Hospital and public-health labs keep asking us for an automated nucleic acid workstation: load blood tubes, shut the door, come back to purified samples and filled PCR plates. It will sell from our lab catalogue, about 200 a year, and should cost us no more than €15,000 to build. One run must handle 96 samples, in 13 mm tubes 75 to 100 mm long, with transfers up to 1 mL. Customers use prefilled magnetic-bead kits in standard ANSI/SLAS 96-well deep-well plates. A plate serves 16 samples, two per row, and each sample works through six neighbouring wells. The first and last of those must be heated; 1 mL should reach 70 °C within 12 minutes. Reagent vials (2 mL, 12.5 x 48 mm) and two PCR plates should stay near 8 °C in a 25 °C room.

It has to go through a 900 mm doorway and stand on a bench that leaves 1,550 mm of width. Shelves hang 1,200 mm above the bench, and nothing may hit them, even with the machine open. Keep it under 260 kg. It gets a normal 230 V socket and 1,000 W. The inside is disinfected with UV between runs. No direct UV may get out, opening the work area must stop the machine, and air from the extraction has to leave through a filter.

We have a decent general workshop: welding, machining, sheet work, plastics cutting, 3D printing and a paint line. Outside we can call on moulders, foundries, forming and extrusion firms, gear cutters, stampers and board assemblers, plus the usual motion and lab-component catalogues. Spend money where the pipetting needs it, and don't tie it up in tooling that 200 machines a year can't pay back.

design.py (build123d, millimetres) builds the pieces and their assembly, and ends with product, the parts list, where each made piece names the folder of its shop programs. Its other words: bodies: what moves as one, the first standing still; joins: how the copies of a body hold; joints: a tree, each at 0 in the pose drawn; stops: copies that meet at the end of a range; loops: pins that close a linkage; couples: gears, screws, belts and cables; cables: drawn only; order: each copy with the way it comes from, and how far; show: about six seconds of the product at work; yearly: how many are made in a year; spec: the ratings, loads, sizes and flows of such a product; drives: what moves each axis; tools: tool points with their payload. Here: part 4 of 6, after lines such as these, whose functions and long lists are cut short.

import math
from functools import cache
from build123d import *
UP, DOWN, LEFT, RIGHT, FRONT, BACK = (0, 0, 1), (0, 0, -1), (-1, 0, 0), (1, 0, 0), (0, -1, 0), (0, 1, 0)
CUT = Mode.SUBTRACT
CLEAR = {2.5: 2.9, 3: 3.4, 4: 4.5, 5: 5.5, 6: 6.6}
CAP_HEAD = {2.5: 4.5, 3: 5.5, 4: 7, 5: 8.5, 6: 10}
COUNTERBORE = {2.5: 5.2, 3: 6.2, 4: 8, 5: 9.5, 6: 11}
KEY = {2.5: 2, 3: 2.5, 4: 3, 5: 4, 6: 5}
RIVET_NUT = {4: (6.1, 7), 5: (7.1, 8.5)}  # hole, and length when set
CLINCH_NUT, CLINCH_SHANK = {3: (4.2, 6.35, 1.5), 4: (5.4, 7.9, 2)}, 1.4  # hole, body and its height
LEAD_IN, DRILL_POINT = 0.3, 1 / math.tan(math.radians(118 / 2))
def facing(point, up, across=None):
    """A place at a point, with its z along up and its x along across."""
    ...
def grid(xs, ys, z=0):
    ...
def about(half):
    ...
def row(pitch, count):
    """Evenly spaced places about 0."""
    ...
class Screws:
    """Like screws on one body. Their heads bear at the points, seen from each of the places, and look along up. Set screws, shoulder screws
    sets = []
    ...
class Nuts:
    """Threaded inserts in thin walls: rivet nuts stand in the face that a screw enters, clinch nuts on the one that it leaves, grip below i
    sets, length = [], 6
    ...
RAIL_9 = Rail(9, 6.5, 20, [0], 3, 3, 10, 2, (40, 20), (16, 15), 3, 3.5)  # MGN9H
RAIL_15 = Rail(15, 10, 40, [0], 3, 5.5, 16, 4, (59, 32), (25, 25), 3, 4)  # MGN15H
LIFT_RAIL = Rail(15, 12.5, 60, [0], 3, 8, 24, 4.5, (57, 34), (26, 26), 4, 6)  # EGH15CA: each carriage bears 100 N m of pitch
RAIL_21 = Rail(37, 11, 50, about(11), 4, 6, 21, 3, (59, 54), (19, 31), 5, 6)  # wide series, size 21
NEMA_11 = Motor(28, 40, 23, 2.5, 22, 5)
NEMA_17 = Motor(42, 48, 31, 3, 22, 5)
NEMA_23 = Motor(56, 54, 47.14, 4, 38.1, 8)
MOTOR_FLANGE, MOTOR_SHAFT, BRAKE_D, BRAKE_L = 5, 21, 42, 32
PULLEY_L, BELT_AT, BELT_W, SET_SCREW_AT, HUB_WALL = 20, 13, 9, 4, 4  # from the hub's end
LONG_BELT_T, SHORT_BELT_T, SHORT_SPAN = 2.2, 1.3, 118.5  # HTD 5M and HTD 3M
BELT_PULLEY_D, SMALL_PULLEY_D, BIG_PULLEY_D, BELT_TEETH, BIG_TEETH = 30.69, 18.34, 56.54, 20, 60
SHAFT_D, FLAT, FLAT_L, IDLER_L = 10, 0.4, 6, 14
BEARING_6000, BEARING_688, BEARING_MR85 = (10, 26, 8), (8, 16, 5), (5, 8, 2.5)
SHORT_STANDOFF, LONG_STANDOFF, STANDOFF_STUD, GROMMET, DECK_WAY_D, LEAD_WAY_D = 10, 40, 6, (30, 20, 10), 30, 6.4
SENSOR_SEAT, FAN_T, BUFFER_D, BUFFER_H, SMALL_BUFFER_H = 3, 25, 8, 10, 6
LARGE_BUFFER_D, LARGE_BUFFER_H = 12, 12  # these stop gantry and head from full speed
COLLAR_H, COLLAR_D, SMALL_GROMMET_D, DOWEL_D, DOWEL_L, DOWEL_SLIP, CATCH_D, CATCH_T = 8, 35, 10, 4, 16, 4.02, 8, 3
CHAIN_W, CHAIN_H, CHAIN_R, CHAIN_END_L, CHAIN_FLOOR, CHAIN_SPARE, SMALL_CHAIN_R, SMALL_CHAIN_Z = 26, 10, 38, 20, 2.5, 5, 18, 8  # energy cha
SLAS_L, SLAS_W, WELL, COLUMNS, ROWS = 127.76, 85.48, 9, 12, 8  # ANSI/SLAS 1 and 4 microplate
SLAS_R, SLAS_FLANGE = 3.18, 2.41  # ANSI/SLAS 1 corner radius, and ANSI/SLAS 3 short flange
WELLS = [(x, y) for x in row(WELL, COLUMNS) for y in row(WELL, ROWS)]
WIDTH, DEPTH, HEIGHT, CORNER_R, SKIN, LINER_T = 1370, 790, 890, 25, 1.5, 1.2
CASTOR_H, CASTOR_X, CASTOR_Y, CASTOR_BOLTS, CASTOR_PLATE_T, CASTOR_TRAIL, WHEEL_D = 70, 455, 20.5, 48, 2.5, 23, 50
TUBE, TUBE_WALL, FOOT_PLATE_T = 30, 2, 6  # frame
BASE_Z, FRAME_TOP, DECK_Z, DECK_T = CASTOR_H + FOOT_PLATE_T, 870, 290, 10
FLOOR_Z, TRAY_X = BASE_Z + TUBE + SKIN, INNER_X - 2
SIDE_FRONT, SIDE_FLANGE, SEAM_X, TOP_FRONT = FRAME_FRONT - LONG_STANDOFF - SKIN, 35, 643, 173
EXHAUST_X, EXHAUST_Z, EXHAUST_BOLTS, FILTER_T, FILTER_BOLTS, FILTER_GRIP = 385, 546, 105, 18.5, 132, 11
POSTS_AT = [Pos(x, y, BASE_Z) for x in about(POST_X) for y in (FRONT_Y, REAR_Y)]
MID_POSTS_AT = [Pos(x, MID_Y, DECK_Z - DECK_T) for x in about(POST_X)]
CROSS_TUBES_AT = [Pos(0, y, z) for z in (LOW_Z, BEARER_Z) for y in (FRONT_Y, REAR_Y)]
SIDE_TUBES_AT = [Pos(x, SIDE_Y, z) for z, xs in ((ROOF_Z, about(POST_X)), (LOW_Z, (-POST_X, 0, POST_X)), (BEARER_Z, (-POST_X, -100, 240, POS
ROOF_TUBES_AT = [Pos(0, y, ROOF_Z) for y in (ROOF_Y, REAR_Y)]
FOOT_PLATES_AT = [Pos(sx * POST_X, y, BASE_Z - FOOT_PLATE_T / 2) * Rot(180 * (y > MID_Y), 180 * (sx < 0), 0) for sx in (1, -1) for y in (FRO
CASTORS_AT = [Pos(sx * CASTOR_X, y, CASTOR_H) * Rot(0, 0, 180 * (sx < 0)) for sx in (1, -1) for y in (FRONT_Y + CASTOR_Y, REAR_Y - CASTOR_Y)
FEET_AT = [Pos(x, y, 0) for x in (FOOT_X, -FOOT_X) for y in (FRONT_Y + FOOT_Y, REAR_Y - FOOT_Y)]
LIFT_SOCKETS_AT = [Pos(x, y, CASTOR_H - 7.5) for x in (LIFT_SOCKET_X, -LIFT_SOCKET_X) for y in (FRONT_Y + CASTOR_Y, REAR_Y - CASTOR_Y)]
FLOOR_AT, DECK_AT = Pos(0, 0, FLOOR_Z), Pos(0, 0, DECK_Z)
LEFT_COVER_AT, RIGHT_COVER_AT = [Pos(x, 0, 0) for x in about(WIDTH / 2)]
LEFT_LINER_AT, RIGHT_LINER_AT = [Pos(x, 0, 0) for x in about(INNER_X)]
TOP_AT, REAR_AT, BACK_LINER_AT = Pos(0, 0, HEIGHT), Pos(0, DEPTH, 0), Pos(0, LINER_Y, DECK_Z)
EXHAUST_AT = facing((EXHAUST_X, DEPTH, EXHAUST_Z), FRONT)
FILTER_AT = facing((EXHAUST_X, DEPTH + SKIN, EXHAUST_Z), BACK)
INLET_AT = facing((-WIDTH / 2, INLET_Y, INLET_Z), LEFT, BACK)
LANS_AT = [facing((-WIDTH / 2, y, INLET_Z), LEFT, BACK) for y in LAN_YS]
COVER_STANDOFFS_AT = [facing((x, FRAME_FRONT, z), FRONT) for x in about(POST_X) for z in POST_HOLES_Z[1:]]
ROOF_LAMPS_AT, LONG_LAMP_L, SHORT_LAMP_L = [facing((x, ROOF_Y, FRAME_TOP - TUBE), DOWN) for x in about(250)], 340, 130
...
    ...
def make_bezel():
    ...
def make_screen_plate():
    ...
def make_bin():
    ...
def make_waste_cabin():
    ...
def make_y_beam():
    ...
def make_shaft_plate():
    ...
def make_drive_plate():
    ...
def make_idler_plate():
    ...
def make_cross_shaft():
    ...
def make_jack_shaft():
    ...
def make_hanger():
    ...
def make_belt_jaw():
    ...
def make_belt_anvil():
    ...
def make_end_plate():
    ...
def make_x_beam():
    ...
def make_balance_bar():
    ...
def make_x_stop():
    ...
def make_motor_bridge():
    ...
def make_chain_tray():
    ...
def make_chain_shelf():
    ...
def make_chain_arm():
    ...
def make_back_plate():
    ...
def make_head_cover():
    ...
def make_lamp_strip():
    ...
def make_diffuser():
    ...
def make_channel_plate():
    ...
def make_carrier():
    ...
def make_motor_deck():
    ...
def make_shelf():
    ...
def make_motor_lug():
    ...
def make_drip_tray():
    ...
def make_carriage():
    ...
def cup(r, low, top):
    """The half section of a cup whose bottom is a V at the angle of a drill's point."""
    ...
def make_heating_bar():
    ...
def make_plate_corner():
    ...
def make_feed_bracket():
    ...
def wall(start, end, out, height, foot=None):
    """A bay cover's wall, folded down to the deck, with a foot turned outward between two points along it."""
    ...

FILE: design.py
def make_lane_stop():
    length, deep, high = LANE_STOP
    with BuildPart() as stop:
        prism(rectangle(about(length / 2), (0, deep), 1), (0, high))
        bores(CATCH_D - 0.1, (0, CATCH_T), within(LANE_STOPS_AT[0], CATCHES_AT[:LANES]))
        clearance(stop, LANE_STOPS_AT[0], LANE_STOP_SCREWS[0], sunk=high)
    return stop.part


def code_slots():
    """A sample rack's slots, open to the top, through which the reader sees each tube's whole barcode."""
    return [rectangle((y - CODE_SLOT_W / 2, y + CODE_SLOT_W / 2), (CODE_SLOT_Z, RACK_H + CODE_SLOT_W), CODE_SLOT_W / 2) for y in row(TUBE_PITCH, TUBES)]


def make_sample_rack():
    (front, back), head = [y - TUBE_Y for y in RACK_Y], 1.12 * KEEPERS.d
    with BuildPart() as rack:  # for 13 mm blood tubes
        prism(rectangle(about(RACK_W / 2), (front, back), 4), (0, RACK_H))
        bores(13.5, (RACK_FLOOR, RACK_H), grid([0], row(TUBE_PITCH, TUBES)))
        prism(code_slots(), (-RACK_W / 2, 0), "X", CUT)
        prism(centred(36, 40, 12, front + 30, 38), about(RACK_W / 2), "X", CUT)  # handle
        tapped(rack, SAMPLE_RACKS_AT[0], KEEPERS)  # for the screw that the lane's magnet draws
        turned([(0, 0), (head, 0), (0, -head)], near(rack, SAMPLE_RACKS_AT[0], KEEPERS), CUT)
    return rack.part


def make_tip_bay():
    (left, right), (front, back) = TIP_BAY_X, TIP_BAY_Y
    with BuildPart() as bay:
        prism(rectangle(TIP_BAY_X, TIP_BAY_Y), (-BAY_T, 0))
        wall((left, front), (right, front), FRONT, TIP_BAY_H, [(left, front), (right, front)])
        wall((left, back), (right, back), BACK, TIP_BAY_H, [(-220, back), (right, back)])
        prism([centred(114.4, 78.4, 3, x, y) for x in TIP_XS for y in TIP_YS], (-BAY_T, 0), mode=CUT)
        clearance(bay, TIP_BAY_AT, TIP_BAY_SCREWS, TIP_POST_SCREWS)
    return bay.part


def make_tip_holder():
    with BuildPart() as holder:  # ANSI/SLAS footprint and well grid
        prism(centred(SLAS_L, SLAS_W, 4), (0, TIP_HOLDER_T))
        prism(centred(114, 78, 3), (-4, 0))
        bores(6.2, (-4, TIP_HOLDER_T), WELLS)
    return holder.part


def make_cold_cover():
    (left, right), (front, back) = COLD_X, COLD_Y
    with BuildPart() as cover:
        prism(rectangle(COLD_X, COLD_Y), (-BAY_T, 0))
        wall((250, front), (right - 6, front), FRONT, BAY_H, [(250, front), (right - 6, front)])  # the reagent racks slide in beside it
        wall((right, front + 6), (right, back), RIGHT, BAY_H, [(right, 190), (right, back)])
        wall((left, front + 6), (left, back), LEFT, BAY_H)
        prism(centred(20, 36, 4, 115, 66 - BAY_H), (left, left + BAY_T), "X", CUT)  # window of the barcode reader
        prism([centred(11, 106, 5.5, REAGENT_X + k * REAGENT_PITCH, REAGENT_Y) for k in range(5)] + [rectangle((225, 528), (104, 235), 6)], (-BAY_T, 0), mode=CUT)
        clearance(cover, COLD_COVER_AT, COLD_COVER_SCREWS)
    return cover.part


def make_cold_plate():
    lanes, front = [at.position.X for at in REAGENT_RACKS_AT], COLD_PLATE_Y[0] + 9
    nests = [centred(REAGENT_RACK[0] + 0.4, 2 * REAGENT_RACK[1] + 0.4, 4, x, REAGENT_Y - REAGENT_RACK[1] / 2) for x in lanes]  # open to the front
    nests += [centred(SLAS_L + 0.4, SLAS_W + 0.4, 4, x, PCR_Y) for x in PCR_XS]
    gutters = [rectangle((x - 4, x + 4), (DRAIN[1] - 34, DRAIN[1] + 4), 4) for x in lanes[1:] + [x - 20 for x in PCR_XS]]
    gutters += [rectangle((lanes[1] - 4, PCR_XS[1] - 16), (DRAIN[1] - 4, DRAIN[1] + 4), 4), rectangle((lanes[0] - 9, lanes[-1] + 9), (front - 4, front + 4), 4), rectangle((lanes[2] - 4, lanes[2] + 4), (front, DRAIN[1]))]
    with BuildPart() as plate:
        prism(rectangle(COLD_PLATE_X, COLD_PLATE_Y, 3), (-COLD_PLATE_T, 0))
        prism(nests, (-NEST_DEEP, 0), mode=CUT)
        prism(gutters, (-GUTTER_DEEP, 0), mode=CUT)  # deeper than the lanes, and across their mouths, so that condensate finds the drain
        bores(DRAIN_THREAD, (-COLD_PLATE_T, 0), [DRAIN])  # M10 x 1; the hose barb goes in with thread sealant
        clearance(plate, COLD_PLATE_AT, COLD_PLATE_SCREWS)
        tapped(plate, COLD_PLATE_AT, PROBES, LANE_STOP_SCREWS[1])
        for d, low in ((COUNTERBORE[4], -HEAT_GAP), (CLEAR[4], -COLD_PLATE_T)):  # the hot screws touch only their washers
            bores(d, (low, COLD_PLATE_T), within(COLD_PLATE_AT, SINK_SCREWS.places))
    return plate.part


def make_cold_block():
    with BuildPart() as block:  # makes room for the foam between heat sink and cold plate
        prism(centred(PELTIER, PELTIER), (0, COLD_BLOCK_T))
    return block.part


def make_cold_foam():
    with BuildPart() as foam:  # closed-cell; it shuts the heat sink's air in, and leads it to the deck's slots
        prism(rectangle(COLD_PLATE_X, (COLD_Y[0] + BAY_T + 0.5, COLD_Y[1]), 3), (0, COLD_LIFT))
        prism(rectangle((COOLER_X - SINK_W / 2 - 2, COOLER_X + SINK_W / 2 + 2), (100, COLD_PLATE_Y[1]), 8), (0, SINK_TOP), mode=CUT)
        prism(rectangle((COOLER_X - PELTIER - 8, COOLER_X + PELTIER + 8), (PCR_Y + 8, DRAIN[1] + 4), 6.5), (0, SINK_TOP + PELTIER_T), mode=CUT)  # way of the cells' leads
        prism([centred(PELTIER + 6, PELTIER + 6, 6.5, COOLER_X + x, PCR_Y) for x in about(PELTIER)], (0, COLD_LIFT), mode=CUT)
        bores(8.5, (0, COLD_LIFT), [(p.position.X, p.position.Y) for p in COLD_STANDOFFS_AT + SINK_SCREWS.places])
        for d, high in ((20, COLD_LIFT), (COLLAR_D + 1, COLLAR_H + 1)):  # round the hose barb and the deck's bush
            bores(d, (0, high), [DRAIN])
    return foam.part


def make_air_duct():
    half, t, top = DUCT_W / 2, DUCT_T, DECK_Z - DECK_T - 0.5 - FLOOR_Z
    with BuildPart() as duct:  # two of them lead room air from the floor's slots to the cooler's fan
        prism(rectangle((1.5 * t - half, half), (0, top)), (-half, t - half), "Y")
        flange((half, -half, 4), (half, -half, top), RIGHT, BACK, DUCT_W, t)
        flange((1.5 * t - half, t - half, 0), (half - 4, t - half, 0), DOWN, FRONT, 18, t)
        prism(centred(6, 30, 3, 0, top), (0, half), "X", CUT)  # way of the fan's lead
        clearance(duct, DUCTS_AT[0], DUCT_SCREWS)
    return duct.part


def sink_section():
    fins = [[(x + s * FIN_T / 2, -z) for s, z in ((-1, SINK_BASE), (-1, SINK_H), (1, SINK_H), (1, SINK_BASE))] for x in row(5, 27)]
    return [(-SINK_W / 2, 0), (-SINK_W / 2, -SINK_BASE), *[p for fin in fins for p in fin], (SINK_W / 2, -SINK_BASE), (SINK_W / 2, 0)]


def make_heat_sink():
    with BuildPart() as sink:
        prism(sink_section(), about(SINK_L / 2), "Y")
        tapped(sink, SINK_AT, SINK_SCREWS, past=SINK_BASE)
        tapped(sink, SINK_AT, PROBES)
    return sink.part


def make_reagent_rack():
    w, length, h = REAGENT_RACK
    with BuildPart() as rack:
        prism(rectangle(about(w / 2), (-length / 2 - 25, length / 2), 4), (0, h))
        bores(16, (0, h), grid(about(w / 2 + 4), [-length / 2 - 12]))  # grip, to draw it out to the front
        bores(13.5, (REAGENT_FLOOR, h), grid([0], row(CHANNEL_PITCH, 6)))
        bores(CATCH_D + 0.1, (-KEEPER_T, 0), within(REAGENT_RACKS_AT[0], [CATCHES_AT[LANES]]))  # for the steel disc that the lane's magnet draws
    return rack.part


def make_pcr_holder():
    with BuildPart() as holder:  # ANSI/SLAS footprint and well grid
        prism(centred(SLAS_L, SLAS_W, 4), (0, PCR_HOLDER_H))
        bores(6.2, (PCR_HOLDER_H - 13, PCR_HOLDER_H), WELLS)
    return holder.part


# ---- Circuit boards, drawn bare
def board(size, holes):
    with BuildPart() as laminate:
        prism(centred(*size), (0, BOARD_T))
        bores(3.2, (0, BOARD_T), holes)
    return laminate.part


def make_axis_board():
    return board(AXIS_BOARD, AXIS_HOLES)


def make_power_board():
    return board(POWER_BOARD, POWER_HOLES)


def make_relay_board():
    return board(POWER_BOARD, POWER_HOLES)


def make_lamp_board():
    return board(LAMP_BOARD, LAMP_HOLES)


# ---- Bought parts
@cache
def make_screw(head, d, length):
    r, tip = d / 2, 0.12 * d
    shank = [(0, -length), (r - tip, -length), (r, tip - length)]
    top = {"Cap": d, "Button": 0.55 * d, "Sunk": 0, "Set": 0}[head]
    crown = {"Cap": [(r, 0), (CAP_HEAD[d] / 2, 0), (CAP_HEAD[d] / 2, top)],
             "Button": [(r, 0), (min(0.95 * d, 5.25), 0), (min(0.95 * d, 5.25), 0.15 * top), (0.75 * d, 0.65 * top), (0.42 * d, top)],
             "Sunk": [(r, r - 1.12 * d), (1.12 * d, 0)], "Set": [(r, 0)]}[head]
    with BuildPart() as screw:
        turned([*shank, *crown, (0, top)])
        prism(hexagon(KEY[d] * {"Cap": 1, "Set": 0.65}.get(head, 0.8)), (top - 0.42 * d, top), mode=CUT)
    return screw.part


@cache
def make_ring(bore, outside, width):
    with BuildPart() as ring:
        rounds(outside, (0, width))
        bores(bore, (0, width))
    return ring.part


def make_bumper():
    with BuildPart() as bumper:
        rounds(BUMPER_D, (0, BUMPER_L))
        rounds(BUMPER_STUD.d, (-BUMPER_STUD.length, 0))
    return bumper.part


def make_inner_ring(bearing):
    return make_ring(bearing[0], bearing[0] + 0.32 * (bearing[1] - bearing[0]), bearing[2])


def make_outer_ring(bearing):
    return make_ring(bearing[0] + 0.32 * (bearing[1] - bearing[0]) + 0.1, bearing[1], bearing[2])


@cache
def make_nut(d, flats, high):
    with BuildPart() as nut:
        prism(hexagon(flats), (0, high))
        bores(d, (0, high))
    return nut.part


@cache
def make_insert(kind, d):
    with BuildPart() as nut:
        if kind == "Rivet":  # as set; its flush head and the bulge behind the wall are left off
            rounds(RIVET_NUT[d][0], (-RIVET_NUT[d][1], 0))
        else:  # the sheet flows into its knurled shank
            hole, body, high = CLINCH_NUT[d]
            rounds(body, (-high, 0))
            rounds(hole + 0.04, (0, CLINCH_SHANK))
        bores(d, about(10))
    return nut.part


@cache
def make_grommet():
    with BuildPart() as grommet:
        for grow, span in ((1.5, (-1.5, 0)), (0, (0, 2)), (3, (2, 3.5))):
            prism(centred(GROMMET[0] + 2 * grow, GROMMET[1] + 2 * grow, GROMMET[2] + grow), span)
        prism(centred(GROMMET[0] - 4, GROMMET[1] - 4, GROMMET[2] - 2), about(4), mode=CUT)
    return grommet.part


@cache
def make_round_grommet(hole, bore):
    r = hole / 2
    with BuildPart() as grommet:
        turned([(bore / 2, -1.5), (r + 2, -1.5), (r + 2, 0), (r, 0), (r, WASTE_T), (r + 1.5, WASTE_T), (r + 1.5, WASTE_T + 1.5), (bore / 2, WASTE_T + 1.5)])
    return grommet.part


def make_drain_fitting():
    (flats, high), r, barb = DRAIN_HEX, HOSE_BORE / 2, DRAIN_TAIL / 4
    with BuildPart() as fitting:
        rounds(DRAIN_THREAD, (-8, -DRAIN_PITCH))
        rounds(8.7, (-DRAIN_PITCH, 0))
        prism(hexagon(flats), (0, high))
        turned([(0, high), *[p for k in range(4) for p in ((r + 0.5, high + k * barb), (r, high + (k + 1) * barb))], (0, high + DRAIN_TAIL)])
        bores(4, (-8, high + DRAIN_TAIL))
    return fitting.part


def make_drain_hose():
    top, end = DRAIN_AT.position.Z - DRAIN_HEX[1], DRIP_BOX_X - DRAIN[0]
    with BuildPart() as hose:  # it never climbs on its way from the barb, and ends over the condensate box
        with BuildLine(Plane.XZ):
            FilletPolyline((0, top), (0, 252), (end + 75, HOSE_Z), (end, HOSE_Z), (end, HOSE_END_Z), radius=3 * HOSE_D)
        with BuildSketch(Plane.XY.offset(top)):
            Circle(HOSE_D / 2)
            Circle(HOSE_BORE / 2, mode=CUT)
        sweep()
    return hose.part


def make_level_switch():
    with BuildPart() as switch:  # looks through the condensate box's wall
        rounds(LEVEL_D, (5 - LEVEL_L, 5))
    return switch.part


@cache
def make_deck_bush():
    r, seat_r = DECK_WAY_D / 2 - 1.5, DECK_WAY_D / 2 + 0.05
    with BuildPart() as bush:  # its collar keeps a spill on the deck
        turned([(r, 0), (seat_r, 0), (seat_r, DECK_T), (COLLAR_D / 2, DECK_T), (COLLAR_D / 2, DECK_T + COLLAR_H, 1.5), (r, DECK_T + COLLAR_H, 1.5)])
    return bush.part


@cache
def make_chain_end():
    with BuildPart() as end:
        prism(rectangle((-CHAIN_END_L, 0), about(CHAIN_W / 2)), (0, CHAIN_H))
        prism(rectangle((-CHAIN_END_L, 0), about(CHAIN_W / 2 - 3)), (CHAIN_FLOOR, CHAIN_H), mode=CUT)
        clearance(end, X_CHAIN_ENDS_AT[0], X_CHAIN_SCREWS[0])
    return end.part


@cache
def make_small_chain_end():
    with BuildPart() as end:
        prism([(-28, 0), (0, 0), (0, SMALL_CHAIN_Z + 6), (-10, SMALL_CHAIN_Z + 6), (-10, CHAIN_FLOOR), (-28, CHAIN_FLOOR)], about(CHAIN_H / 2), "Y")
        prism(centred(7, 7, 0, 0, SMALL_CHAIN_Z), (-10, 0), "X", CUT)
        clearance(end, HEAT_FIXED_AT[0], HEAT_CHAIN_SCREWS[0])
    return end.part


@cache
def make_shim():
    with BuildPart() as shim:
        prism(centred(Y_BEAM_W, TUBE), (0, SHIM_T))
        bores(CLEAR[6], (0, SHIM_T))
    return shim.part


@cache
def make_probe():
    with BuildPart() as probe:
        prism(hexagon(7), (0, 6))
        rounds(PROBES.d, (-PROBES.length, 0))
    return probe.part


@cache
def make_lock():
    (w, deep, high), key = LOCK, DOOR_RAILS_Z[0] - DECK_Z
    with BuildPart() as lock:
        prism(rectangle(about(w / 2), (0, deep), 2), (0, high))
        prism(rectangle(about(w / 2), (0, deep + 20), 2), (0, LOCK_FOOT_T))
        prism(rectangle(about(9), (key - 4, key + 8), 1), (0, KEY_DEEP + 4), "Y", CUT)
        clearance(lock, LOCKS_AT[0], LOCK_SCREWS)
    return lock.part


@cache
def make_lock_key():
    reach = LOCK_Y + KEY_DEEP - DOOR_BACK
    with BuildPart() as key:
        prism(centred(KEY_BOLTS + 12, 14, 3), (0, KEY_T), "Y")
        prism([(-7, 0), (7, 0), (7, reach, 4), (-7, reach, 4)], about(KEY_T / 2))
        prism(centred(7, 8, 1, 0, reach - 9), about(KEY_T), mode=CUT)  # the lock's bolt falls in here
        clearance(key, KEYS_AT[0], KEY_SCREWS)
    return key.part


def make_hood_seal():
    x, rear = CABIN_W / 2, DEPTH - HOOD_Y

    def arch(outer, inner):
        return [(-x - outer, -CABIN_H), (-x - outer, outer, 2 * LINER_T + outer), (x + outer, outer, 2 * LINER_T + outer), (x + outer, -CABIN_H), (x - inner, -CABIN_H), (x - inner, -inner, LINER_T), (inner - x, -inner, LINER_T), (inner - x, -CABIN_H)]

    with BuildPart() as seal:
        prism(arch(2, LINER_T + 2), (rear - 12, rear + 1.2), "Y")
        prism(arch(0, LINER_T), (rear - 12, CABIN_REAR - HOOD_Y), "Y", CUT)
    return seal.part


def make_front_gasket():
    edge = rectangle(about(CABIN_W / 2 - 5), (CABIN_SILL + 2, CABIN_H - 4))
    with BuildPart() as gasket:
        prism(edge, (-GASKET_T, 0))
        prism([p[:2] for p in inset(edge, GASKET_W)], (-GASKET_T, 0), mode=CUT)
    return gasket.part


@cache
def make_standoff(d, length, deep=2):
    with BuildPart() as post:
        prism(hexagon(CAP_HEAD[d]), (0, length))
        rounds(d, (-STANDOFF_STUD, 0))
        bores(d, (length - deep * d, length))
    return post.part


@cache
def make_rail(size, length):
    with BuildPart() as rail:
        prism(centred(length, size.width), (0, size.high))
        prism([centred(1.6, 1.6, 0, y, size.high - 2.3) for y in about(size.width / 2)], about(length / 2), "X", CUT)  # ball tracks
        bores(size.screw + 0.5, (0, size.high), size.holes(length))
        bores(CAP_HEAD[size.screw] + 0.5, (size.seat, size.high), size.holes(length))
    return rail.part


@cache
def make_block(size):
    with BuildPart() as block:
        prism(centred(*size.block), (size.gap, size.height))
        prism(centred(size.block[0], size.width + 0.1), (0, size.high + 0.05), mode=CUT)
        prism([centred(0.7, 1.5, 0, y, size.high - 2.3) for y in about(size.width / 2 - 0.25)], about(size.block[0] / 2), "X")
        bores(size.thread, (size.height - size.deep, size.height), size.taps)
    return block.part

@cache
def make_stator(motor):
    s, cut = motor.side / 2, motor.side / 10
    with BuildPart() as case:
        prism([(s, cut - s), (s, s - cut), (s - cut, s), (cut - s, s), (-s, s - cut), (-s, cut - s), (cut - s, -s), (s - cut, -s)], (-motor.length, 0))
        rounds(motor.pilot, (0, 1.6))
        if motor is NEMA_23:
            prism(centred(motor.side, motor.side, 4), (-MOTOR_FLANGE, 0))
            prism([centred(14, 14, 4, x, y) for x, y, _ in grid(about(s - 2.2), about(s - 2.2))], (-motor.length, -MOTOR_FLANGE), mode=CUT)
            bores(5.1, (-MOTOR_FLANGE, 0), motor.holes(0))
        else:
            bores(motor.screw, (-1.5 * motor.screw, 0), motor.holes(0))
        bores(0.55 * motor.side + 0.4, (7.8 - motor.length, -7.8))
        bores(motor.shaft + 0.1, (3 - motor.length, 2))
    return case.part


@cache
def make_rotor(motor, *steps):
    """The rotor, with its shaft or screw as steps of (diameter, height)."""
    with BuildPart() as rotor:
        rounds(0.55 * motor.side, (8 - motor.length, -8))
        rounds(motor.shaft, (4 - motor.length, 2))
        for d, height in steps:
            rounds(d, (2, height))
    return rotor.part


def make_spin_rotor():
    radius = NEMA_17.shaft / 2
    with BuildPart() as rotor:
        add(make_rotor(NEMA_17, (NEMA_17.shaft, MOTOR_SHAFT)))
        prism(rectangle((radius - D_FLAT, radius), about(radius)), (MOTOR_SHAFT - D_FLAT_L, MOTOR_SHAFT), mode=CUT)
    return rotor.part


def make_ball_screw():
    with BuildPart() as screw:  # its journal is ground to a slip fit in a 688 bearing
        add(make_rotor(NEMA_23, (BALL_SCREW_D, LIFT_L - PLATE_T - 1), (BEARING_688[0] - JOURNAL_PLAY, LIFT_L)))
        chamfer(screw.faces().sort_by(Axis.Z)[-1].edges(), JOURNAL_LEAD)
    return screw.part


def make_spin_motor():
    (wide, proud, long), s = LEAD_EXIT, NEMA_17.side / 2
    with BuildPart() as case:
        add(make_stator(NEMA_17))
        prism(rectangle(about(wide / 2), (-s - proud, -s)), (-NEMA_17.length, long - NEMA_17.length))  # its lead leaves the rear cap here
    return case.part


def make_brake():
    with BuildPart() as brake:
        rounds(BRAKE_D, (-NEMA_23.length - BRAKE_L, -NEMA_23.length))
    return brake.part


@cache
def make_small_nut():
    with BuildPart() as nut:
        rounds(20, (0, NUT_FLANGE_T))
        rounds(NUT_BARREL, (-11, 0))
        bores(NEMA_11.shaft + 0.1, about(11))
        bores(3, (0, NUT_FLANGE_T), grid(about(NUT_BOLTS / 2), [0]))
    return nut.part


def make_feed_nut():
    with BuildPart() as nut:
        rounds(22, (0, NUT_FLANGE_T))
        prism(centred(13, 22), (0, NUT_FLANGE_T), mode=Mode.INTERSECT)
        rounds(10.2, (-11, 0))
        bores(8.1, about(11))
        clearance(nut, FEED_NUT_AT, FEED_NUT_SCREWS)
    return nut.part


@cache
def make_ball_nut():
    with BuildPart() as nut:
        rounds(38, (-BALL_FLANGE_T, 0))
        prism(centred(38, 26), (-BALL_FLANGE_T, 0), mode=Mode.INTERSECT)
        rounds(BALL_NUT_D, (0, 28))
        bores(12.1, about(28))
        bores(4, (-BALL_FLANGE_T, 0), grid(about(BALL_NUT_BOLTS / 2), [0]))
    return nut.part


@cache
def make_pulley(d, teeth, groove, bore):
    boss, hub, face = 14 / 2, bore / 2 + HUB_WALL, (BELT_AT - 5, BELT_AT + 5)
    with BuildPart() as pulley:
        turned([(0, 0), (boss, 0), (boss, 1), (hub, 1), (hub, face[0] - 1), (d / 2 + 2.5, face[0] - 1), (d / 2 + 2.5, face[0]), (d / 2, face[0]), (d / 2, face[1]), (d / 2 + 2.5, face[1]), (d / 2 + 2.5, face[1] + 1), (boss, face[1] + 1), (boss, PULLEY_L), (0, PULLEY_L)])
        bores(groove, face, PolarLocations(d / 2 - groove / 5, teeth).locations)
        bores(bore, (0, PULLEY_L))
        bores(4, (0, hub), [facing((0, 0, SET_SCREW_AT), RIGHT)])
    return pulley.part


@cache
def make_idler():
    r = BELT_PULLEY_D / 2
    with BuildPart() as wheel:
        turned([(6.05, -6), (r + 2.5, -6), (r + 2.5, -5), (r, -5), (r, 5), (r + 2.5, 5), (r + 2.5, 6), (6.05, 6)])
        bores(3, about(5), PolarLocations(r - 0.6, BELT_TEETH).locations)
        bores(16.1, about(1.05))
    return wheel.part


@cache
def make_idler_sleeve():
    with BuildPart() as sleeve:
        rounds(12, about(IDLER_L / 2))
        rounds(16, about(1))
        bores(6.2, about(IDLER_L / 2))
    return sleeve.part


@cache
def make_belt(first, second, span, t):
    """A belt round two pulleys on x; its teeth are left off."""
    def loop(grow):
        a, b = first / 2 + grow, second / 2 + grow
        sine = (a - b) / span
        cosine = math.sqrt(1 - sine**2)
        p, q = Vector(a * sine, a * cosine), Vector(span + b * sine, b * cosine)
        u, v = Vector(p.X, -p.Y), Vector(q.X, -q.Y)
        return Wire([Edge.make_line(p, q), Edge.make_three_point_arc(q, (span + b, 0), v), Edge.make_line(v, u), Edge.make_three_point_arc(u, (-a, 0), p)])

    with BuildPart() as belt:
        extrude(Face(loop(t), [loop(0)]).translate((0, 0, -BELT_W / 2)), BELT_W, UP)
    return belt.part


@cache
def make_sensor():
    with BuildPart() as sensor:
        prism([(-5, 0), (18, 0), (18, 7.4), (4, 7.4), (4, SENSOR_SEAT), (-5, SENSOR_SEAT)], about(4), "Y")
        bores(CLEAR[3], (0, SENSOR_SEAT))
    return sensor.part


@cache
def make_pipettor():
    low, top = PIPETTOR_LOW - NOZZLE_Z, CARRIER_Z[1] - NOZZLE_Z
    with BuildPart() as case:
        prism(centred(2 * PIPETTOR_X, 2 * PIPETTOR_Y, 2), (low, top))
        prism(rectangle((0, CARRIER_X[0]), about(PIPETTOR_RIB / 2)), (CARRIER_Z[0] - NOZZLE_Z, top))
        turned([(0, 0), (2.2, 0), (2.5, 1), (2.5, TIP_GRIP + 0.5), (4, TIP_GRIP + 0.5), (4, low), (0, low)])  # nozzle and ejector sleeve
        bores(PISTON_D + 0.06, (low + 5, low + 47 + PLUNGER_TRAVEL))
        bores(1.5, (0, low + 5))
        clearance(case, PIPETTORS_AT[1], PIPETTOR_SCREWS[1], sunk=8)
    return case.part


@cache
def make_plunger():
    with BuildPart() as piston:
        rounds(PISTON_D, (PIPETTOR_LOW - NOZZLE_Z + 6, PIPETTOR_LOW - NOZZLE_Z + 46))
    return piston.part


def tip_section(length):
    """From the top of its collar down."""
    return [(2.45, 0), (3.8, 0), (3.8, -8), (3, -8), (2.9, -0.45 * length), (0.7, -length), (0.3, -length), (2.4, -0.45 * length), (2.45, -8)]


@cache
def make_tip():
    with BuildPart() as tip:
        turned(tip_section(TIP_L))
    return tip.part


@cache
def make_tip_pack(length):
    with BuildPart() as pack:  # a refill of 96 tips on their carrier strips
        prism([centred(2, 9 * WELL - 8, 0, x) for x in row(WELL, COLUMNS)], (-8, -7.4))
        prism([centred(WELL * (COLUMNS - 1), 1, 0, 0, y) for y in about(4 * WELL)], (-8, -7.4))
        turned([(0, -2), (2.5, 0), (3.8, 0), (3.8, -8), (3, -8), (2.9, -0.45 * length), (0, -length)], WELLS)
    return pack.part


@cache
def make_sleeve():
    r, grip, collar = SLEEVE_D / 2, SPINDLE_D / 2 - 0.04, SLEEVE_COLLAR / 2
    with BuildPart() as sleeve:  # its collar is slit, and grips the spindle with about 3 N; drawn whole
        turned([(SLEEVE_MOUTH / 2, 0), (collar, 0), (collar, -SLEEVE_COLLAR_L), (r, -SLEEVE_COLLAR_L - 2), (SLEEVE_TIP / 2, (SLEEVE_TIP - SLEEVE_FOOT) / 2 - SLEEVE_L), (SLEEVE_FOOT / 2, -SLEEVE_L), (0, -SLEEVE_L),
                (0, SLEEVE_FLOOR - SLEEVE_L), (SLEEVE_BORE / 2, SLEEVE_FLOOR - SLEEVE_L), (NOSE_D / 2, -SLEEVE_GRIP), (grip, NOSE_CONE - SLEEVE_GRIP), (grip, -SLEEVE_FUNNEL)])
    return sleeve.part


@cache
def make_pin(d, length):
    with BuildPart() as pin:
        rounds(d, (0, length))
    return pin.part


@cache
def make_deep_plate():
    x, y, rim = SLAS_L / 2 - 1, SLAS_W / 2 - 1, HEAT_GAP + HEATER_T + BAR_H - CORNER_SEAT
    skirt = [(CUT_CORNER - x, -y, 2), (x, -y, 2.2), (x, y, 2.2), (-x, y, 2.2), (-x, CUT_CORNER - y, 2)]
    low, web, r = rim - CUP_DEEP, rim + 0.5, CUP_D / 2 - CUP_PLAY
    inside = r - WELL_WALL
    with BuildPart() as well:  # square above, it funnels into a cup with a V-bottom, whose inside is drawn with eight sides
        prism(centred(WELL_W, WELL_W), (web + WELL_FUNNEL, DEEP_PLATE_H))
        extrude(well.faces().sort_by(Axis.Z)[0], WELL_FUNNEL, taper=45)
        with BuildSketch(Plane.XY.offset(web + WELL_FUNNEL)):
            RegularPolygon(inside, 8, major_radius=False, rotation=22.5)
        extrude(amount=low + WELL_WALL + inside * DRILL_POINT - web - WELL_FUNNEL)
        extrude(well.faces().sort_by(Axis.Z)[0], (inside - SLEEVE_FOOT / 2) * DRILL_POINT, taper=math.degrees(math.atan(1 / DRILL_POINT)))
    with BuildPart() as plate:  # ANSI/SLAS footprint and flange; the cut corner at the front left lies above the flange
        prism(centred(SLAS_L, SLAS_W, SLAS_R), (0, SLAS_FLANGE))
        prism(skirt, (0, DEEP_PLATE_H))
        prism(inset(skirt, 1), (0, DEEP_PLATE_H - 1.2), mode=CUT)
        prism(centred(WELL * COLUMNS + 0.8, WELL * ROWS + 0.8), (web, DEEP_PLATE_H))
        turned(cup(r, low, web), WELLS)
        with Locations(*WELLS):
            add(well.part, mode=CUT)
    return plate.part


@cache
def make_pcr_plate():
    with BuildPart() as plate:
        prism(centred(SLAS_L - 2, SLAS_W - 2, 3), (0, 2))
        turned([(0, -12), (1.5, -12), (3, -3), (3, 2), (3.5, 2), (3.5, 9), (0, 9)], WELLS)
        bores(5.2, (-2, 9), WELLS)
    return plate.part


@cache
def make_sample_tube():
    with BuildPart() as vial:
        turned([(0, 0), (6.5, 0, 6), (6.5, SAMPLE_TUBE_L), (5.5, SAMPLE_TUBE_L), (5.5, 1, 5), (0, 1)])
    return vial.part


def make_reagent_tube():
    r, long = REAGENT_TUBE[0] / 2, REAGENT_TUBE[1]
    with BuildPart() as vial:
        turned([(0, 0), (r, 0, 1), (r, long), (r - 1, long), (r - 1, 5), (0, 1)])
    return vial.part


@cache
def make_heater():
    with BuildPart() as strip:
        prism(centred(BAR_W, BAR_L), (0, HEATER_T))
        clearance(strip, HEATERS_AT[0], BAR_SCREWS)
    return strip.part


@cache
def make_case(size, holes=(), thread=4):
    """A boxed unit on its base, with tapped holes in it."""
    with BuildPart() as case:
        prism(centred(*size[:2], 2), (0, size[2]))
        if holes:
            bores(thread, (0, 7), holes)
    return case.part


@cache
def make_powered_unit(size):
    """A boxed unit with a terminal shelf at one end and vent grooves in its lid."""
    w, length, h = size
    with BuildPart() as case:
        add(make_case(size, tuple(feet(size))))
        prism(rectangle(about(w), (length / 2 - 12, length)), (h / 2, h), mode=CUT)
        prism([centred(3, length - 40, 0, x, -5) for x in row(8, w // 8 - 2)], (h - 2, h), mode=CUT)
    return case.part


def make_camera():
    with BuildPart() as camera:
        add(make_case((30, 30, 40), tuple(grid(about(11), [0])), 3))
        rounds(14, (-18, 0))
    return camera.part


def make_display():
    with BuildPart() as display:  # VESA 100 at the back
        prism(centred(DISPLAY_W, DISPLAY_H, 4), (-SIDE_FRONT, -DISPLAY_Y))
        bores(4, (-SIDE_FRONT, 8 - SIDE_FRONT), grid(about(VESA / 2), about(VESA / 2)))
    return display.part


@cache
def make_fan(side, bolts):
    with BuildPart() as fan:
        prism(centred(side, side, 5), (0, FAN_T))
        bores(side - 4, (0, FAN_T))
        rounds(side / 3, (0, FAN_T - 2))
        with Locations((0, 0, 1)):
            for turn in (45, 135):
                Box(side - 3, 3, 2, rotation=(0, 0, turn))
        with Locations((0, 0, FAN_T / 2)), PolarLocations(side * 0.31, 7):
            Box(side * 0.31, side / 5, 1.2, rotation=(35, 0, 0))
        bores(CLEAR[4], (0, FAN_T), grid(about(bolts / 2), about(bolts / 2)))
    return fan.part


def make_filter():
    with BuildPart() as cassette:
        prism(centred(150, 150, 6), (0, FILTER_T))
        prism([centred(4, 90, 0, x) for x in row(8, 14)], (FILTER_T - 4, FILTER_T), mode=CUT)
        bores(10, (0, 5), grid(about(EXHAUST_BOLTS / 2), about(EXHAUST_BOLTS / 2)))
        for d, low in ((CLEAR[4], 0), (COUNTERBORE[4], FILTER_GRIP)):
            bores(d, (low, FILTER_T), within(FILTER_AT, [p * Pos(0, 0, -FILTER_GRIP) for p in FILTER_SCREWS.places]))
    return cassette.part


@cache
def make_uv_lamp(length):
    with BuildPart() as lamp:
        prism(centred(length, 20, 2), (0, 2))
        prism([centred(12, 20, 0, x) for x in about(length / 2 - 20)], (2, 22))
        rounds(15, about(length / 2 - 20), [facing((0, 0, 13), RIGHT)])
        bores(CLEAR[4], (0, 2), grid(about(length / 2 - 6), [0]))
    return lamp.part


def make_inlet():
    with BuildPart() as inlet:
        prism(centred(50, 56, 6), (0, 3))
        prism(centred(27.4, 47.4, 2), (-30, 0))
        prism(centred(24, 17, 2, 0, -12), (-14, 3), mode=CUT)
        prism(centred(20, 12, 1, 0, 16), (3, 6))
        clearance(inlet, INLET_AT, INLET_SCREWS)
    return inlet.part


@cache
def make_signal_lamp():
    with BuildPart() as lamp:
        turned([(0, -22), (LAMP_BARREL / 2, -22), (LAMP_BARREL / 2, 0), (9, 0), (9, 2.5, 2), (0, 2.5)])
    return lamp.part


def make_power_button():
    with BuildPart() as button:
        turned([(0, -28), (BUTTON_BARREL / 2, -28), (BUTTON_BARREL / 2, 0), (18, 0), (18, 1), (15, 3), (13.5, 3), (13.5, 1), (9, 1), (9, 3), (0, 3)])
    return button.part


def make_stop_button():
    r = STOP_BARREL / 2
    with BuildPart() as button:
        turned([(0, -STOP_DEEP), (r, -STOP_DEEP), (r, 0), (30, 0), (30, 2), (14, 2), (14, 12), (0, 12)])
    return button.part


def make_stop_head():
    with BuildPart() as head:  # latches when struck, and is turned to let go
        turned([(0, 12), (STOP_D / 2, 12), (STOP_D / 2, 26, 4), (0, 26)])
    return head.part


def make_usb_socket():
    with BuildPart() as socket:
        rounds(BUTTON_BARREL, (-24, 0))
        prism(centred(32, 37, 5), (0, 1))
        add(make_usb_ports(False), mode=CUT)
    return socket.part


@cache
def make_usb_ports(hollow=True):
    with BuildPart() as ports:  # USB type A
        prism(centred(16, 22, 1.5), (-12, -9))
        prism([centred(16, 8, 1.5, 0, y) for y in about(7)], (-9, 1))
        if hollow:
            prism([centred(12.5, 5.1, 0, 0, y) for y in about(7)], (-8, 1), mode=CUT)
    return ports.part


@cache
def make_lan_socket():
    with BuildPart() as socket:  # RJ45
        rounds(30, (0, 2))
        rounds(SOCKET_BARREL, (-26, 0))
        prism(centred(12, 9), (-14, 2), mode=CUT)
    return socket.part


def make_lid_knob():
    with BuildPart() as knob:
        turned([(0, -6), (2, -6), (2, 0), (4, 0), (4, 3), (9, 3), (9, 7, 1), (0, 7)])
    return knob.part


def make_drip_box():
    with BuildPart() as box:  # 0.9 L; it is drawn out beside the bin
        prism(centred(DRIP_BOX_W, BIN_L, 6), (0, DRIP_BOX_H))
        prism(centred(DRIP_BOX_W - 3, BIN_L - 3, 4.5), (1.5, DRIP_BOX_H), mode=CUT)
        prism(centred(30, 16, 8, 0, DRIP_BOX_H - 14), (-BIN_L / 2, 0), "Y", CUT)
    return box.part


@cache
def make_shoulder_screw():
    r = PIVOT_D / 2 - 0.02
    with BuildPart() as screw:
        turned([(0, -PIVOT_THREAD), (3, -PIVOT_THREAD), (3, 0), (r, 0), (r, PIVOT_L), (6.5, PIVOT_L), (6.5, PIVOT_L + 5.5), (0, PIVOT_L + 5.5)])
        prism(hexagon(4), (PIVOT_L + 2.5, PIVOT_L + 5.5), mode=CUT)
    return screw.part


@cache
def make_bush():
    with BuildPart() as bush:
        turned([(PIVOT_D / 2, -0.8), (7.5, -0.8), (7.5, 0), (BUSH_D / 2 + 0.05, 0), (BUSH_D / 2 + 0.05, ARM_T - 0.2), (PIVOT_D / 2, ARM_T - 0.2)])
    return bush.part


@cache
def make_ball_stud():
    with BuildPart() as stud:
        rounds(6, (-8, 0))
        prism(hexagon(8), (0, 3))
        rounds(5, (3, BALL_RISE))
        with Locations((0, 0, BALL_RISE)):
            Sphere(5)
    return stud.part


def strut_end(way, steps):
    """A ball socket, and rounds of (diameter, from, to) along the strut."""
    rounds(16, (BALL_RISE - 5, BALL_RISE + 8))
    for d, a, b in steps:
        rounds(d, (a, b), [facing((0, 0, BALL_RISE), way)])
    with Locations((0, 0, BALL_RISE)):
        Sphere(5.05, mode=CUT)
    bores(7, (0, BALL_RISE))


@cache
def make_strut_rod():
    with BuildPart() as rod:
        strut_end(RIGHT, [(10, 0, 20), (8, 20, 295), (12, LOCK_TUBE_LOW + 2, LOCK_TUBE_LOW + 4)])  # the ring keeps the left rod's locking tube down; the play in which that tips is left off
    return rod.part


@cache
def make_strut_tube():
    with BuildPart() as barrel:
        strut_end(LEFT, [(10, 0, 20), (18, 20, 272)])
        bores(8.1, (24, 272), [facing((0, 0, BALL_RISE), LEFT)])
    return barrel.part


def make_lock_tube():
    r, bore = LOCK_TUBE_D / 2, LOCK_TUBE_BORE / 2
    with BuildPart() as sleeve:  # stands on the rod's end fitting; the leaf spring that tips it is left off
        turned([(4, 20), (7, 20), (7, LOCK_TUBE_LOW), (r, LOCK_TUBE_LOW), (r, LOCK_TUBE_END), (bore, LOCK_TUBE_END), (bore, LOCK_TUBE_LOW + 2), (4, LOCK_TUBE_LOW + 2)], [facing((0, 0, BALL_RISE), RIGHT)])
    return sleeve.part


@cache
def make_castor_plate():
    with BuildPart() as plate:
        prism(centred(60, 60, 5), (-CASTOR_PLATE_T, 0))
        rounds(40, (-7, -CASTOR_PLATE_T))
        bores(6.2, (-CASTOR_PLATE_T, 0), grid(about(CASTOR_BOLTS / 2), about(CASTOR_BOLTS / 2)))
    return plate.part


@cache
def make_castor_fork():
    z = WHEEL_D / 2 - CASTOR_H
    with BuildPart() as fork:
        rounds(42, (-12, -7.05))
        for y in (-14.5, 12.5):
            prism([(-20, -12), (CASTOR_TRAIL + 6, z - 17, 7), (CASTOR_TRAIL + 10, -12)], (y, y + 2), "Y")
        prism(rectangle((0, CASTOR_TRAIL + 10), about(14.5)), (-14, -12))
        rounds(6, about(16), [facing((CASTOR_TRAIL, 0, z), BACK)])
    return fork.part


@cache
def make_castor_wheel():
    r = WHEEL_D / 2
    with BuildPart() as wheel:
        turned([(3.05, -12.3), (8, -12.3), (8, -10), (r, -10, 4), (r, 10, 4), (8, 10), (8, 12.3), (3.05, 12.3)], [facing((CASTOR_TRAIL, 0, r - CASTOR_H), BACK)])
    return wheel.part


@cache
def make_foot_base():
    with BuildPart() as base:
        turned([(0, 0), (31, 0), (31, 4), (20, 24, 3), (6, 24), (6, 12), (0, 12)])
    return base.part


@cache
def make_foot_stem():
    with BuildPart() as stem:
        rounds(12, (12, 96))
        prism(hexagon(17), (24, 32))
    return stem.part


# ---- Assembly
def at(places, part):
    return [place * part for place in places]

def screws(piece):
    return [place * make_screw(s.head, s.d, s.length) for s in Screws.sets if s.piece == piece for place in s.places]


def inserts(piece):
    return [place * make_insert(s.kind, s.d) for s in Nuts.sets if s.piece == piece for place in s.places]


def raised(places, z):
    return [place * Pos(0, 0, z) for place in places]


BIG_BEARINGS_AT = [*Y_BEARINGS_AT, *X_BEARINGS_AT, *Y_INNER_BEARINGS_AT]
IDLERS_AT = [*Y_IDLERS_AT, X_IDLER_AT]
SMALL_PULLEYS_AT, BIG_PULLEYS_AT, BELT_PULLEYS_AT = [Y_SMALL_PULLEY_AT, X_SMALL_PULLEY_AT], [Y_BIG_PULLEY_AT, X_BIG_PULLEY_AT], [*Y_PULLEYS_AT, X_SHAFT_AT]
SMALL_MOTORS_AT, SMALL_NUTS_AT = [*Z_MOTORS_AT, SHUTTER_MOTOR_AT], [*CARRIERS_AT, SHUTTER_CARRIER_AT]
SMALL_BLOCKS_AT, BLOCKS_AT = [*Z_BLOCKS_AT, SHUTTER_BLOCK_AT, DRIP_BLOCK_AT], [*Y_BLOCKS_AT, *CARRIAGE_BLOCKS_AT]
SENSORS_AT = [*Z_SENSORS_AT, DRIP_SENSOR_AT, X_SENSOR_AT, Y_SENSOR_AT, CARRIAGE_SENSOR_AT, SHUTTER_SENSOR_AT, *LIFT_SENSORS_AT]
SPINDLE_BEARINGS_AT = [*raised(SPINDLES_AT, -BEARING_MR85[2]), *raised(SPINDLES_AT, GEAR_ROOM)]
DOWEL_SETS = [LID_DOWELS_AT, TRAY_DOWELS_AT, RACK_DOWELS_AT, BRACKET_DOWELS_AT, X_PINS_AT, Y_PINS_AT]
RODS_AT = [HOLDER_AT * Pos(x, y, -RACK_T) for x, y in SPINDLES]
SAMPLE_TUBES_AT = [SAMPLE_RACKS_AT[0] * Pos(0, y, RACK_FLOOR) for y in row(TUBE_PITCH, TUBES)]
REAGENT_TUBES_AT = [REAGENT_RACKS_AT[0] * Pos(0, y, REAGENT_FLOOR) for y in row(CHANNEL_PITCH, 6)]
BOARD_STANDOFFS_AT = [*HEAD_STANDOFFS_AT, *FLOOR_STANDOFFS_AT, *LAMP_STANDOFFS_AT[0], *LAMP_STANDOFFS_AT[1]]
LONG_STANDOFFS_AT = [*COVER_STANDOFFS_AT, *SCREEN_STANDOFFS_AT, *READER_STANDOFFS_AT]
GROMMETS_AT = [STRIP_GROMMET_AT, SCREEN_PLATE_AT]
DECK_BUSHES_AT = [Pos(x, y, DECK_Z - DECK_T) for x, y in DECK_WAYS.values()]
WASHERS_AT = [*raised(BAR_SCREWS.places, BAR_SCREW_Z), *raised(SINK_SCREWS.places, -HEAT_GAP)]
PELTIERS_AT = [SINK_AT * Pos(x, 0, 0) for x in about(PELTIER)]
CAMERA_HOLES = tuple(grid(about(11), [0]))
LARGE_BUFFER_SETS, BUFFER_SETS, SMALL_BUFFER_SETS = [Y_BUFFERS, *X_BUFFERS], [CARRIAGE_BUFFERS, LIFT_BUFFERS], [*Z_BUFFERS, DRIP_BUFFER, SHUTTER_BUFFER]
FEED_L, LIFT_L = FEED_MOTOR_X - FEED_END_X, TOWER_TOP + PLATE_T - DECK_Z + DECK_T

if __name__ == "__main__":
    assembly = Compound(children=[
        *at(POSTS_AT, make_post()),  # Post
        *at(MID_POSTS_AT, make_mid_post()),  # Mid post
        *at(CROSS_TUBES_AT, make_cross_tube()),  # Cross tube
        *at(SIDE_TUBES_AT, make_side_tube()),  # Side tube
        *at(ROOF_TUBES_AT, make_roof_tube()),  # Roof tube
        *at(FOOT_PLATES_AT, make_foot_plate()),  # Foot plate
        *at(LIFT_SOCKETS_AT, make_lifting_socket()),  # Lifting socket
        *at(CASTORS_AT, make_castor_plate()),  # Castor plate
        *at(CASTORS_AT, make_castor_fork()),  # Castor fork
        *at(CASTORS_AT, make_castor_wheel()),  # Castor wheel
        *at(FEET_AT, make_foot_base()),  # Foot base
        *at(FEET_AT, make_foot_stem()),  # Foot stem
        *at([*raised(FEET_AT, CASTOR_H - 6), *raised(FEET_AT, BASE_Z)], make_nut(12, 18, 6)),  # Foot lock nut
        FLOOR_AT * make_floor(),  # Floor-1
        DECK_AT * make_deck(),  # Deck-1
        SHIELD_AT * make_screen_shield(),  # Screen shield-1
        LEFT_COVER_AT * make_left_cover(),  # Left cover-1
        RIGHT_COVER_AT * make_right_cover(),  # Right cover-1
        TOP_AT * make_top_cover(),  # Top cover-1
        TOP_AT * make_roof_angle(),  # Roof angle-1
        REAR_AT * make_rear_panel(),  # Rear panel-1
        LEFT_LINER_AT * make_left_liner(),  # Left liner-1
        RIGHT_LINER_AT * make_right_liner(),  # Right liner-1
        BACK_LINER_AT * make_back_liner(),  # Back liner-1
        EXHAUST_AT * make_fan(120, EXHAUST_BOLTS),  # Exhaust fan-1
        FILTER_AT * make_filter(),  # Exhaust filter-1
        INLET_AT * make_inlet(),  # Mains inlet-1
        *at(LANS_AT, make_lan_socket()),  # Network socket
        *at(raised(LANS_AT, -SKIN - 4), make_nut(SOCKET_BARREL, 30, 4)),  # Socket nut
        *at(LONG_STANDOFFS_AT, make_standoff(4, LONG_STANDOFF)),  # Long standoff
        *at(BOARD_STANDOFFS_AT, make_standoff(3, SHORT_STANDOFF)),  # Board standoff
        *at(ROOF_LAMPS_AT, make_uv_lamp(LONG_LAMP_L)),  # Long UV lamp
        *at(SHORT_LAMPS_AT, make_uv_lamp(SHORT_LAMP_L)),  # Short UV lamp
        DOOR_AT * make_door_shell(),  # Door shell-1
        PANE_AT * make_pane(),  # Pane-1
        TRIM_AT * make_trim_strip(),  # Trim strip-1
        LIP_AT * make_door_lip(),  # Door lip-1
        *at(DOOR_RAILS_AT, make_door_rail()),  # Door rail
        *at(STILES_AT, make_door_stile()),  # Door stile
        *at(ARMS_AT, make_door_arm()),  # Door arm
        BROW_AT * make_brow(),  # Brow-1
        *at(PADS_AT, make_pivot_pad()),  # Pivot pad
        *at(PIVOTS_AT, make_shoulder_screw()),  # Shoulder screw
        *at(BUSHES_AT, make_bush()),  # Pivot bush
        *at(STRUT_PADS_AT, make_strut_pad()),  # Strut pad
        *at([*STRUT_FEET_AT, *STRUT_TOPS_AT], make_ball_stud()),  # Ball stud
        *at(STRUT_FEET_AT, make_strut_rod()),  # Gas spring rod
        *at(STRUT_TOPS_AT, make_strut_tube()),  # Gas spring tube
        STRUT_FEET_AT[0] * make_lock_tube(),  # Lock tube-1
        *at(LOCKS_AT, make_lock()),  # Door lock
        *at(KEYS_AT, make_lock_key()),  # Lock key
        *at(WASTE_SENSORS_AT, make_sensor()),  # Door switch
        FASCIA_AT * make_fascia(),  # Fascia-1
        *at(FASCIA_PEGS_AT, make_fascia_peg()),  # Fascia peg
        *at(SHORT_PEGS_AT, make_short_peg()),  # Short peg
        *at(FASCIA_LUGS_AT, make_fascia_lug()),  # Fascia lug
        WASTE_DOOR_AT * make_waste_door(),  # Waste door-1
        HANDLE_AT * make_waste_handle(),  # Waste handle-1
        *at(TRACKS_AT, make_track()),  # Track
        LAMPS_AT[0] * make_signal_lamp(),  # Power lamp-1
        *at(LAMPS_AT[1:], make_signal_lamp()),  # Status lamp
        *at(raised(LAMPS_AT, -FASCIA_WALL - 4), make_nut(LAMP_BARREL, 19, 4)),  # Lamp nut
        BUTTON_AT * make_power_button(),  # Power button-1
        BUTTON_AT * Pos(0, 0, 1) * make_ring(18, 27, 2),  # Button ring-1
        STOP_AT * make_stop_button(),  # Stop button-1
        STOP_AT * make_stop_head(),  # Stop head-1
        STOP_AT * Pos(0, 0, -FASCIA_WALL - 4) * make_nut(STOP_BARREL, 27, 4),  # Stop nut-1
        *at(raised([BUTTON_AT, USB_AT], -FASCIA_WALL - 4), make_nut(BUTTON_BARREL, 34, 4)),  # Button nut
        USB_AT * make_usb_socket(),  # USB socket-1
        USB_AT * make_usb_ports(),  # USB ports-1
        SCREEN_AT * make_bezel(),  # Bezel-1
        SCREEN_AT * make_display(),  # Display-1
        SCREEN_PLATE_AT * make_screen_plate(),  # Screen plate-1
        BIN_AT * make_bin(),  # Bin-1
        FLOOR_AT * make_waste_cabin(),  # Waste cabin-1
        SMALL_GROMMET_AT * make_round_grommet(SMALL_GROMMET_D, 3.2),  # Small grommet-1
        HOSE_GROMMET_AT * make_round_grommet(HOSE_GROMMET_D, HOSE_D),  # Hose grommet-1
        LEVEL_SWITCH_AT * make_level_switch(),  # Level switch-1
        *at([LEVEL_SWITCH_AT * Pos(0, 0, z) for z in (0, -WASTE_T - 4)], make_nut(LEVEL_D, 17, 4)),  # Level switch nut
        *at(Y_BEAMS_AT, make_y_beam()),  # Y beam
        *at(SHIMS_AT, make_shim()),  # Shim
        *at([*Y_RAILS_AT, *CARRIAGE_RAILS_AT], make_rail(RAIL_15, LONG_RAIL_L)),  # Long rail
        *at(BLOCKS_AT, make_block(RAIL_15)),  # Block
        Y_PLATES_AT[0] * make_drive_plate(),  # Drive plate-1
        *at([Y_PLATES_AT[1], *Y_INNER_PLATES_AT], make_shaft_plate()),  # Shaft plate
        *at(Y_IDLER_PLATES_AT, make_idler_plate()),  # Idler plate
        Y_SHAFT_AT * make_cross_shaft(),  # Cross shaft-1
        *at(BIG_BEARINGS_AT, make_outer_ring(BEARING_6000)),  # Shaft bearing outer ring
        *at(BIG_BEARINGS_AT, make_inner_ring(BEARING_6000)),  # Shaft bearing inner ring
        Y_SPACER_AT * make_ring(SHAFT_D + 0.2, 14, PULLEY_L),  # Shaft spacer-1
        *at([Y_MOTOR_AT, X_MOTOR_AT], make_stator(NEMA_23)),  # Belt motor
        *at([Y_MOTOR_AT, X_MOTOR_AT], make_rotor(NEMA_23, (NEMA_23.shaft, MOTOR_SHAFT))),  # Belt motor rotor
        *at(SMALL_PULLEYS_AT, make_pulley(SMALL_PULLEY_D, BELT_TEETH, 1.8, NEMA_23.shaft)),  # Motor pulley
        *at(BIG_PULLEYS_AT, make_pulley(BIG_PULLEY_D, BIG_TEETH, 1.8, SHAFT_D)),  # Reduction pulley
        *at(BELT_PULLEYS_AT, make_pulley(BELT_PULLEY_D, BELT_TEETH, 3, SHAFT_D)),  # Drive pulley
        *at([Y_SHORT_BELT_AT, X_SHORT_BELT_AT], make_belt(SMALL_PULLEY_D, BIG_PULLEY_D, SHORT_SPAN, SHORT_BELT_T)),  # Reduction belt
        *at(Y_BELTS_AT, make_belt(BELT_PULLEY_D, BELT_PULLEY_D, Y_SPAN, LONG_BELT_T)),  # Y belt
        facing((X_PULLEY_X, X_BELT_Y, X_BELT_Z), FRONT, LEFT) * make_belt(BELT_PULLEY_D, BELT_PULLEY_D, X_SPAN, LONG_BELT_T),  # X belt-1
        *at(IDLERS_AT, make_idler()),  # Idler
        *at(IDLERS_AT, make_idler_sleeve()),  # Idler sleeve
        *at(raised(Y_IDLER_PLATES_AT, PLATE_T), make_ring(6.4, 12, IDLER_SPACER_L)),  # Idler spacer
        X_IDLER_NUT_AT * make_ring(6.4, 12, 1.6),  # Idler washer-1
        X_IDLER_NUT_AT * Pos(0, 0, 1.6) * make_nut(6, 10, 5.2),  # Idler nut-1
        *at(HANGERS_AT, make_hanger()),  # Hanger
        *at([*Y_JAWS_AT, X_JAW_AT], make_belt_jaw()),  # Belt jaw
        X_JAW_AT * make_belt_anvil(),  # Belt anvil-1
        BEAM_AT * make_x_beam(),  # X beam-1
        *at(END_PLATES_AT, make_end_plate()),  # End plate
        X_RAIL_AT * make_rail(RAIL_21, X_RAIL_L),  # Wide rail-1
        *at(X_BLOCKS_AT, make_block(RAIL_21)),  # Wide block
        X_STOP_AT * make_x_stop(),  # X stop-1
        BUMPER_AT * make_bumper(),  # Bumper-1
        X_SHAFT_AT * make_jack_shaft(),  # Jack shaft-1
        X_MOTOR_AT * make_motor_bridge(),  # Motor bridge-1
        CHAIN_TRAY_AT * make_chain_tray(),  # Chain tray-1
        BALANCE_BAR_AT * make_balance_bar(),  # Balance bar-1
        CHAIN_SHELF_AT * make_chain_shelf(),  # Chain shelf-1
        CHAIN_ARM_AT * make_chain_arm(),  # Chain arm-1
        *at([*Y_CHAIN_ENDS_AT, *X_CHAIN_ENDS_AT], make_chain_end()),  # Chain end

        *at([*HEAT_FIXED_AT, *HEAT_MOVING_AT], make_small_chain_end()),  # Small chain end
        *at(SENSORS_AT, make_sensor()),  # Home switch
        *at([place for s in LARGE_BUFFER_SETS for place in raised(s.places, -LARGE_BUFFER_H)], make_ring(4.2, LARGE_BUFFER_D, LARGE_BUFFER_H)),  # Large buffer
        *at([place for s in BUFFER_SETS for place in raised(s.places, -BUFFER_H)], make_ring(3.2, BUFFER_D, BUFFER_H)),  # Buffer
        *at([place for s in SMALL_BUFFER_SETS for place in raised(s.places, -SMALL_BUFFER_H)], make_ring(3.2, BUFFER_D, SMALL_BUFFER_H)),  # Small buffer
        HEAD_AT * make_back_plate(),  # Back plate-1
        HEAD_AT * make_head_cover(),  # Head cover-1
        LAMP_STRIP_AT * make_lamp_strip(),  # Lamp strip-1
        *at(DIFFUSERS_AT, make_diffuser()),  # Diffuser
        *at(LAMP_BOARDS_AT, make_lamp_board()),  # Lamp board
        *at(AXIS_BOARDS_AT, make_axis_board()),  # Axis board
        POWER_BOARD_AT * make_power_board(),  # Power board-1
        RELAY_BOARD_AT * make_relay_board(),  # Relay board-1
        *at(CHANNEL_PLATES_AT, make_channel_plate()),  # Channel plate
        *at([*Z_RAILS_AT, SHUTTER_RAIL_AT], make_rail(RAIL_9, Z_RAIL_L)),  # Small rail
        *at(SMALL_BLOCKS_AT, make_block(RAIL_9)),  # Small block
        *at(SMALL_NUTS_AT, make_carrier()),  # Carrier
        MOTOR_DECK_AT * make_motor_deck(),  # Motor deck-1
        *at(SMALL_MOTORS_AT, make_stator(NEMA_11)),  # Screw motor
        *at(SMALL_MOTORS_AT, make_rotor(NEMA_11, (NEMA_11.shaft, Z_SCREW_L))),  # Lead screw
        *at(SMALL_NUTS_AT, make_small_nut()),  # Lead nut
        *at(PIPETTORS_AT, make_pipettor()),  # Pipettor
        *at(PIPETTORS_AT, make_plunger()),  # Plunger
        *at(raised(PIPETTORS_AT, TIP_GRIP), make_tip()),  # Tip
        SHELF_AT * make_shelf(),  # Shelf-1
        DRIP_RAIL_AT * make_rail(RAIL_9, DRIP_RAIL_L),  # Drip rail-1
        DRIP_MOTOR_AT * make_motor_lug(),  # Motor lug-1
        DRIP_MOTOR_AT * make_stator(NEMA_11),  # Drip motor-1
        DRIP_MOTOR_AT * make_rotor(NEMA_11, (NEMA_11.shaft, DRIP_SCREW_L)),  # Drip screw-1
        DRIP_NUT_AT * make_small_nut(),  # Drip nut-1
        HEAD_AT * make_drip_tray(),  # Drip tray-1
        CAMERA_AT * make_camera(),  # Camera-1
        CARRIAGE_AT * make_carriage(),  # Carriage-1
        *at(HEATERS_AT, make_heater()),  # Heater
        *at(raised(HEATERS_AT, HEATER_T), make_heating_bar()),  # Heating bar
        *at(CORNERS_AT, make_plate_corner()),  # Plate corner
        *at(raised(NESTS_AT, CORNER_SEAT), make_deep_plate()),  # Deep-well plate
        FEED_MOTOR_AT * make_feed_bracket(),  # Feed bracket-1
        FEED_MOTOR_AT * make_stator(NEMA_17),  # Feed motor-1
        FEED_MOTOR_AT * make_rotor(NEMA_17, (8, FEED_L - 0.5), (BEARING_MR85[0] - 0.02, FEED_L + 6)),  # Feed screw-1
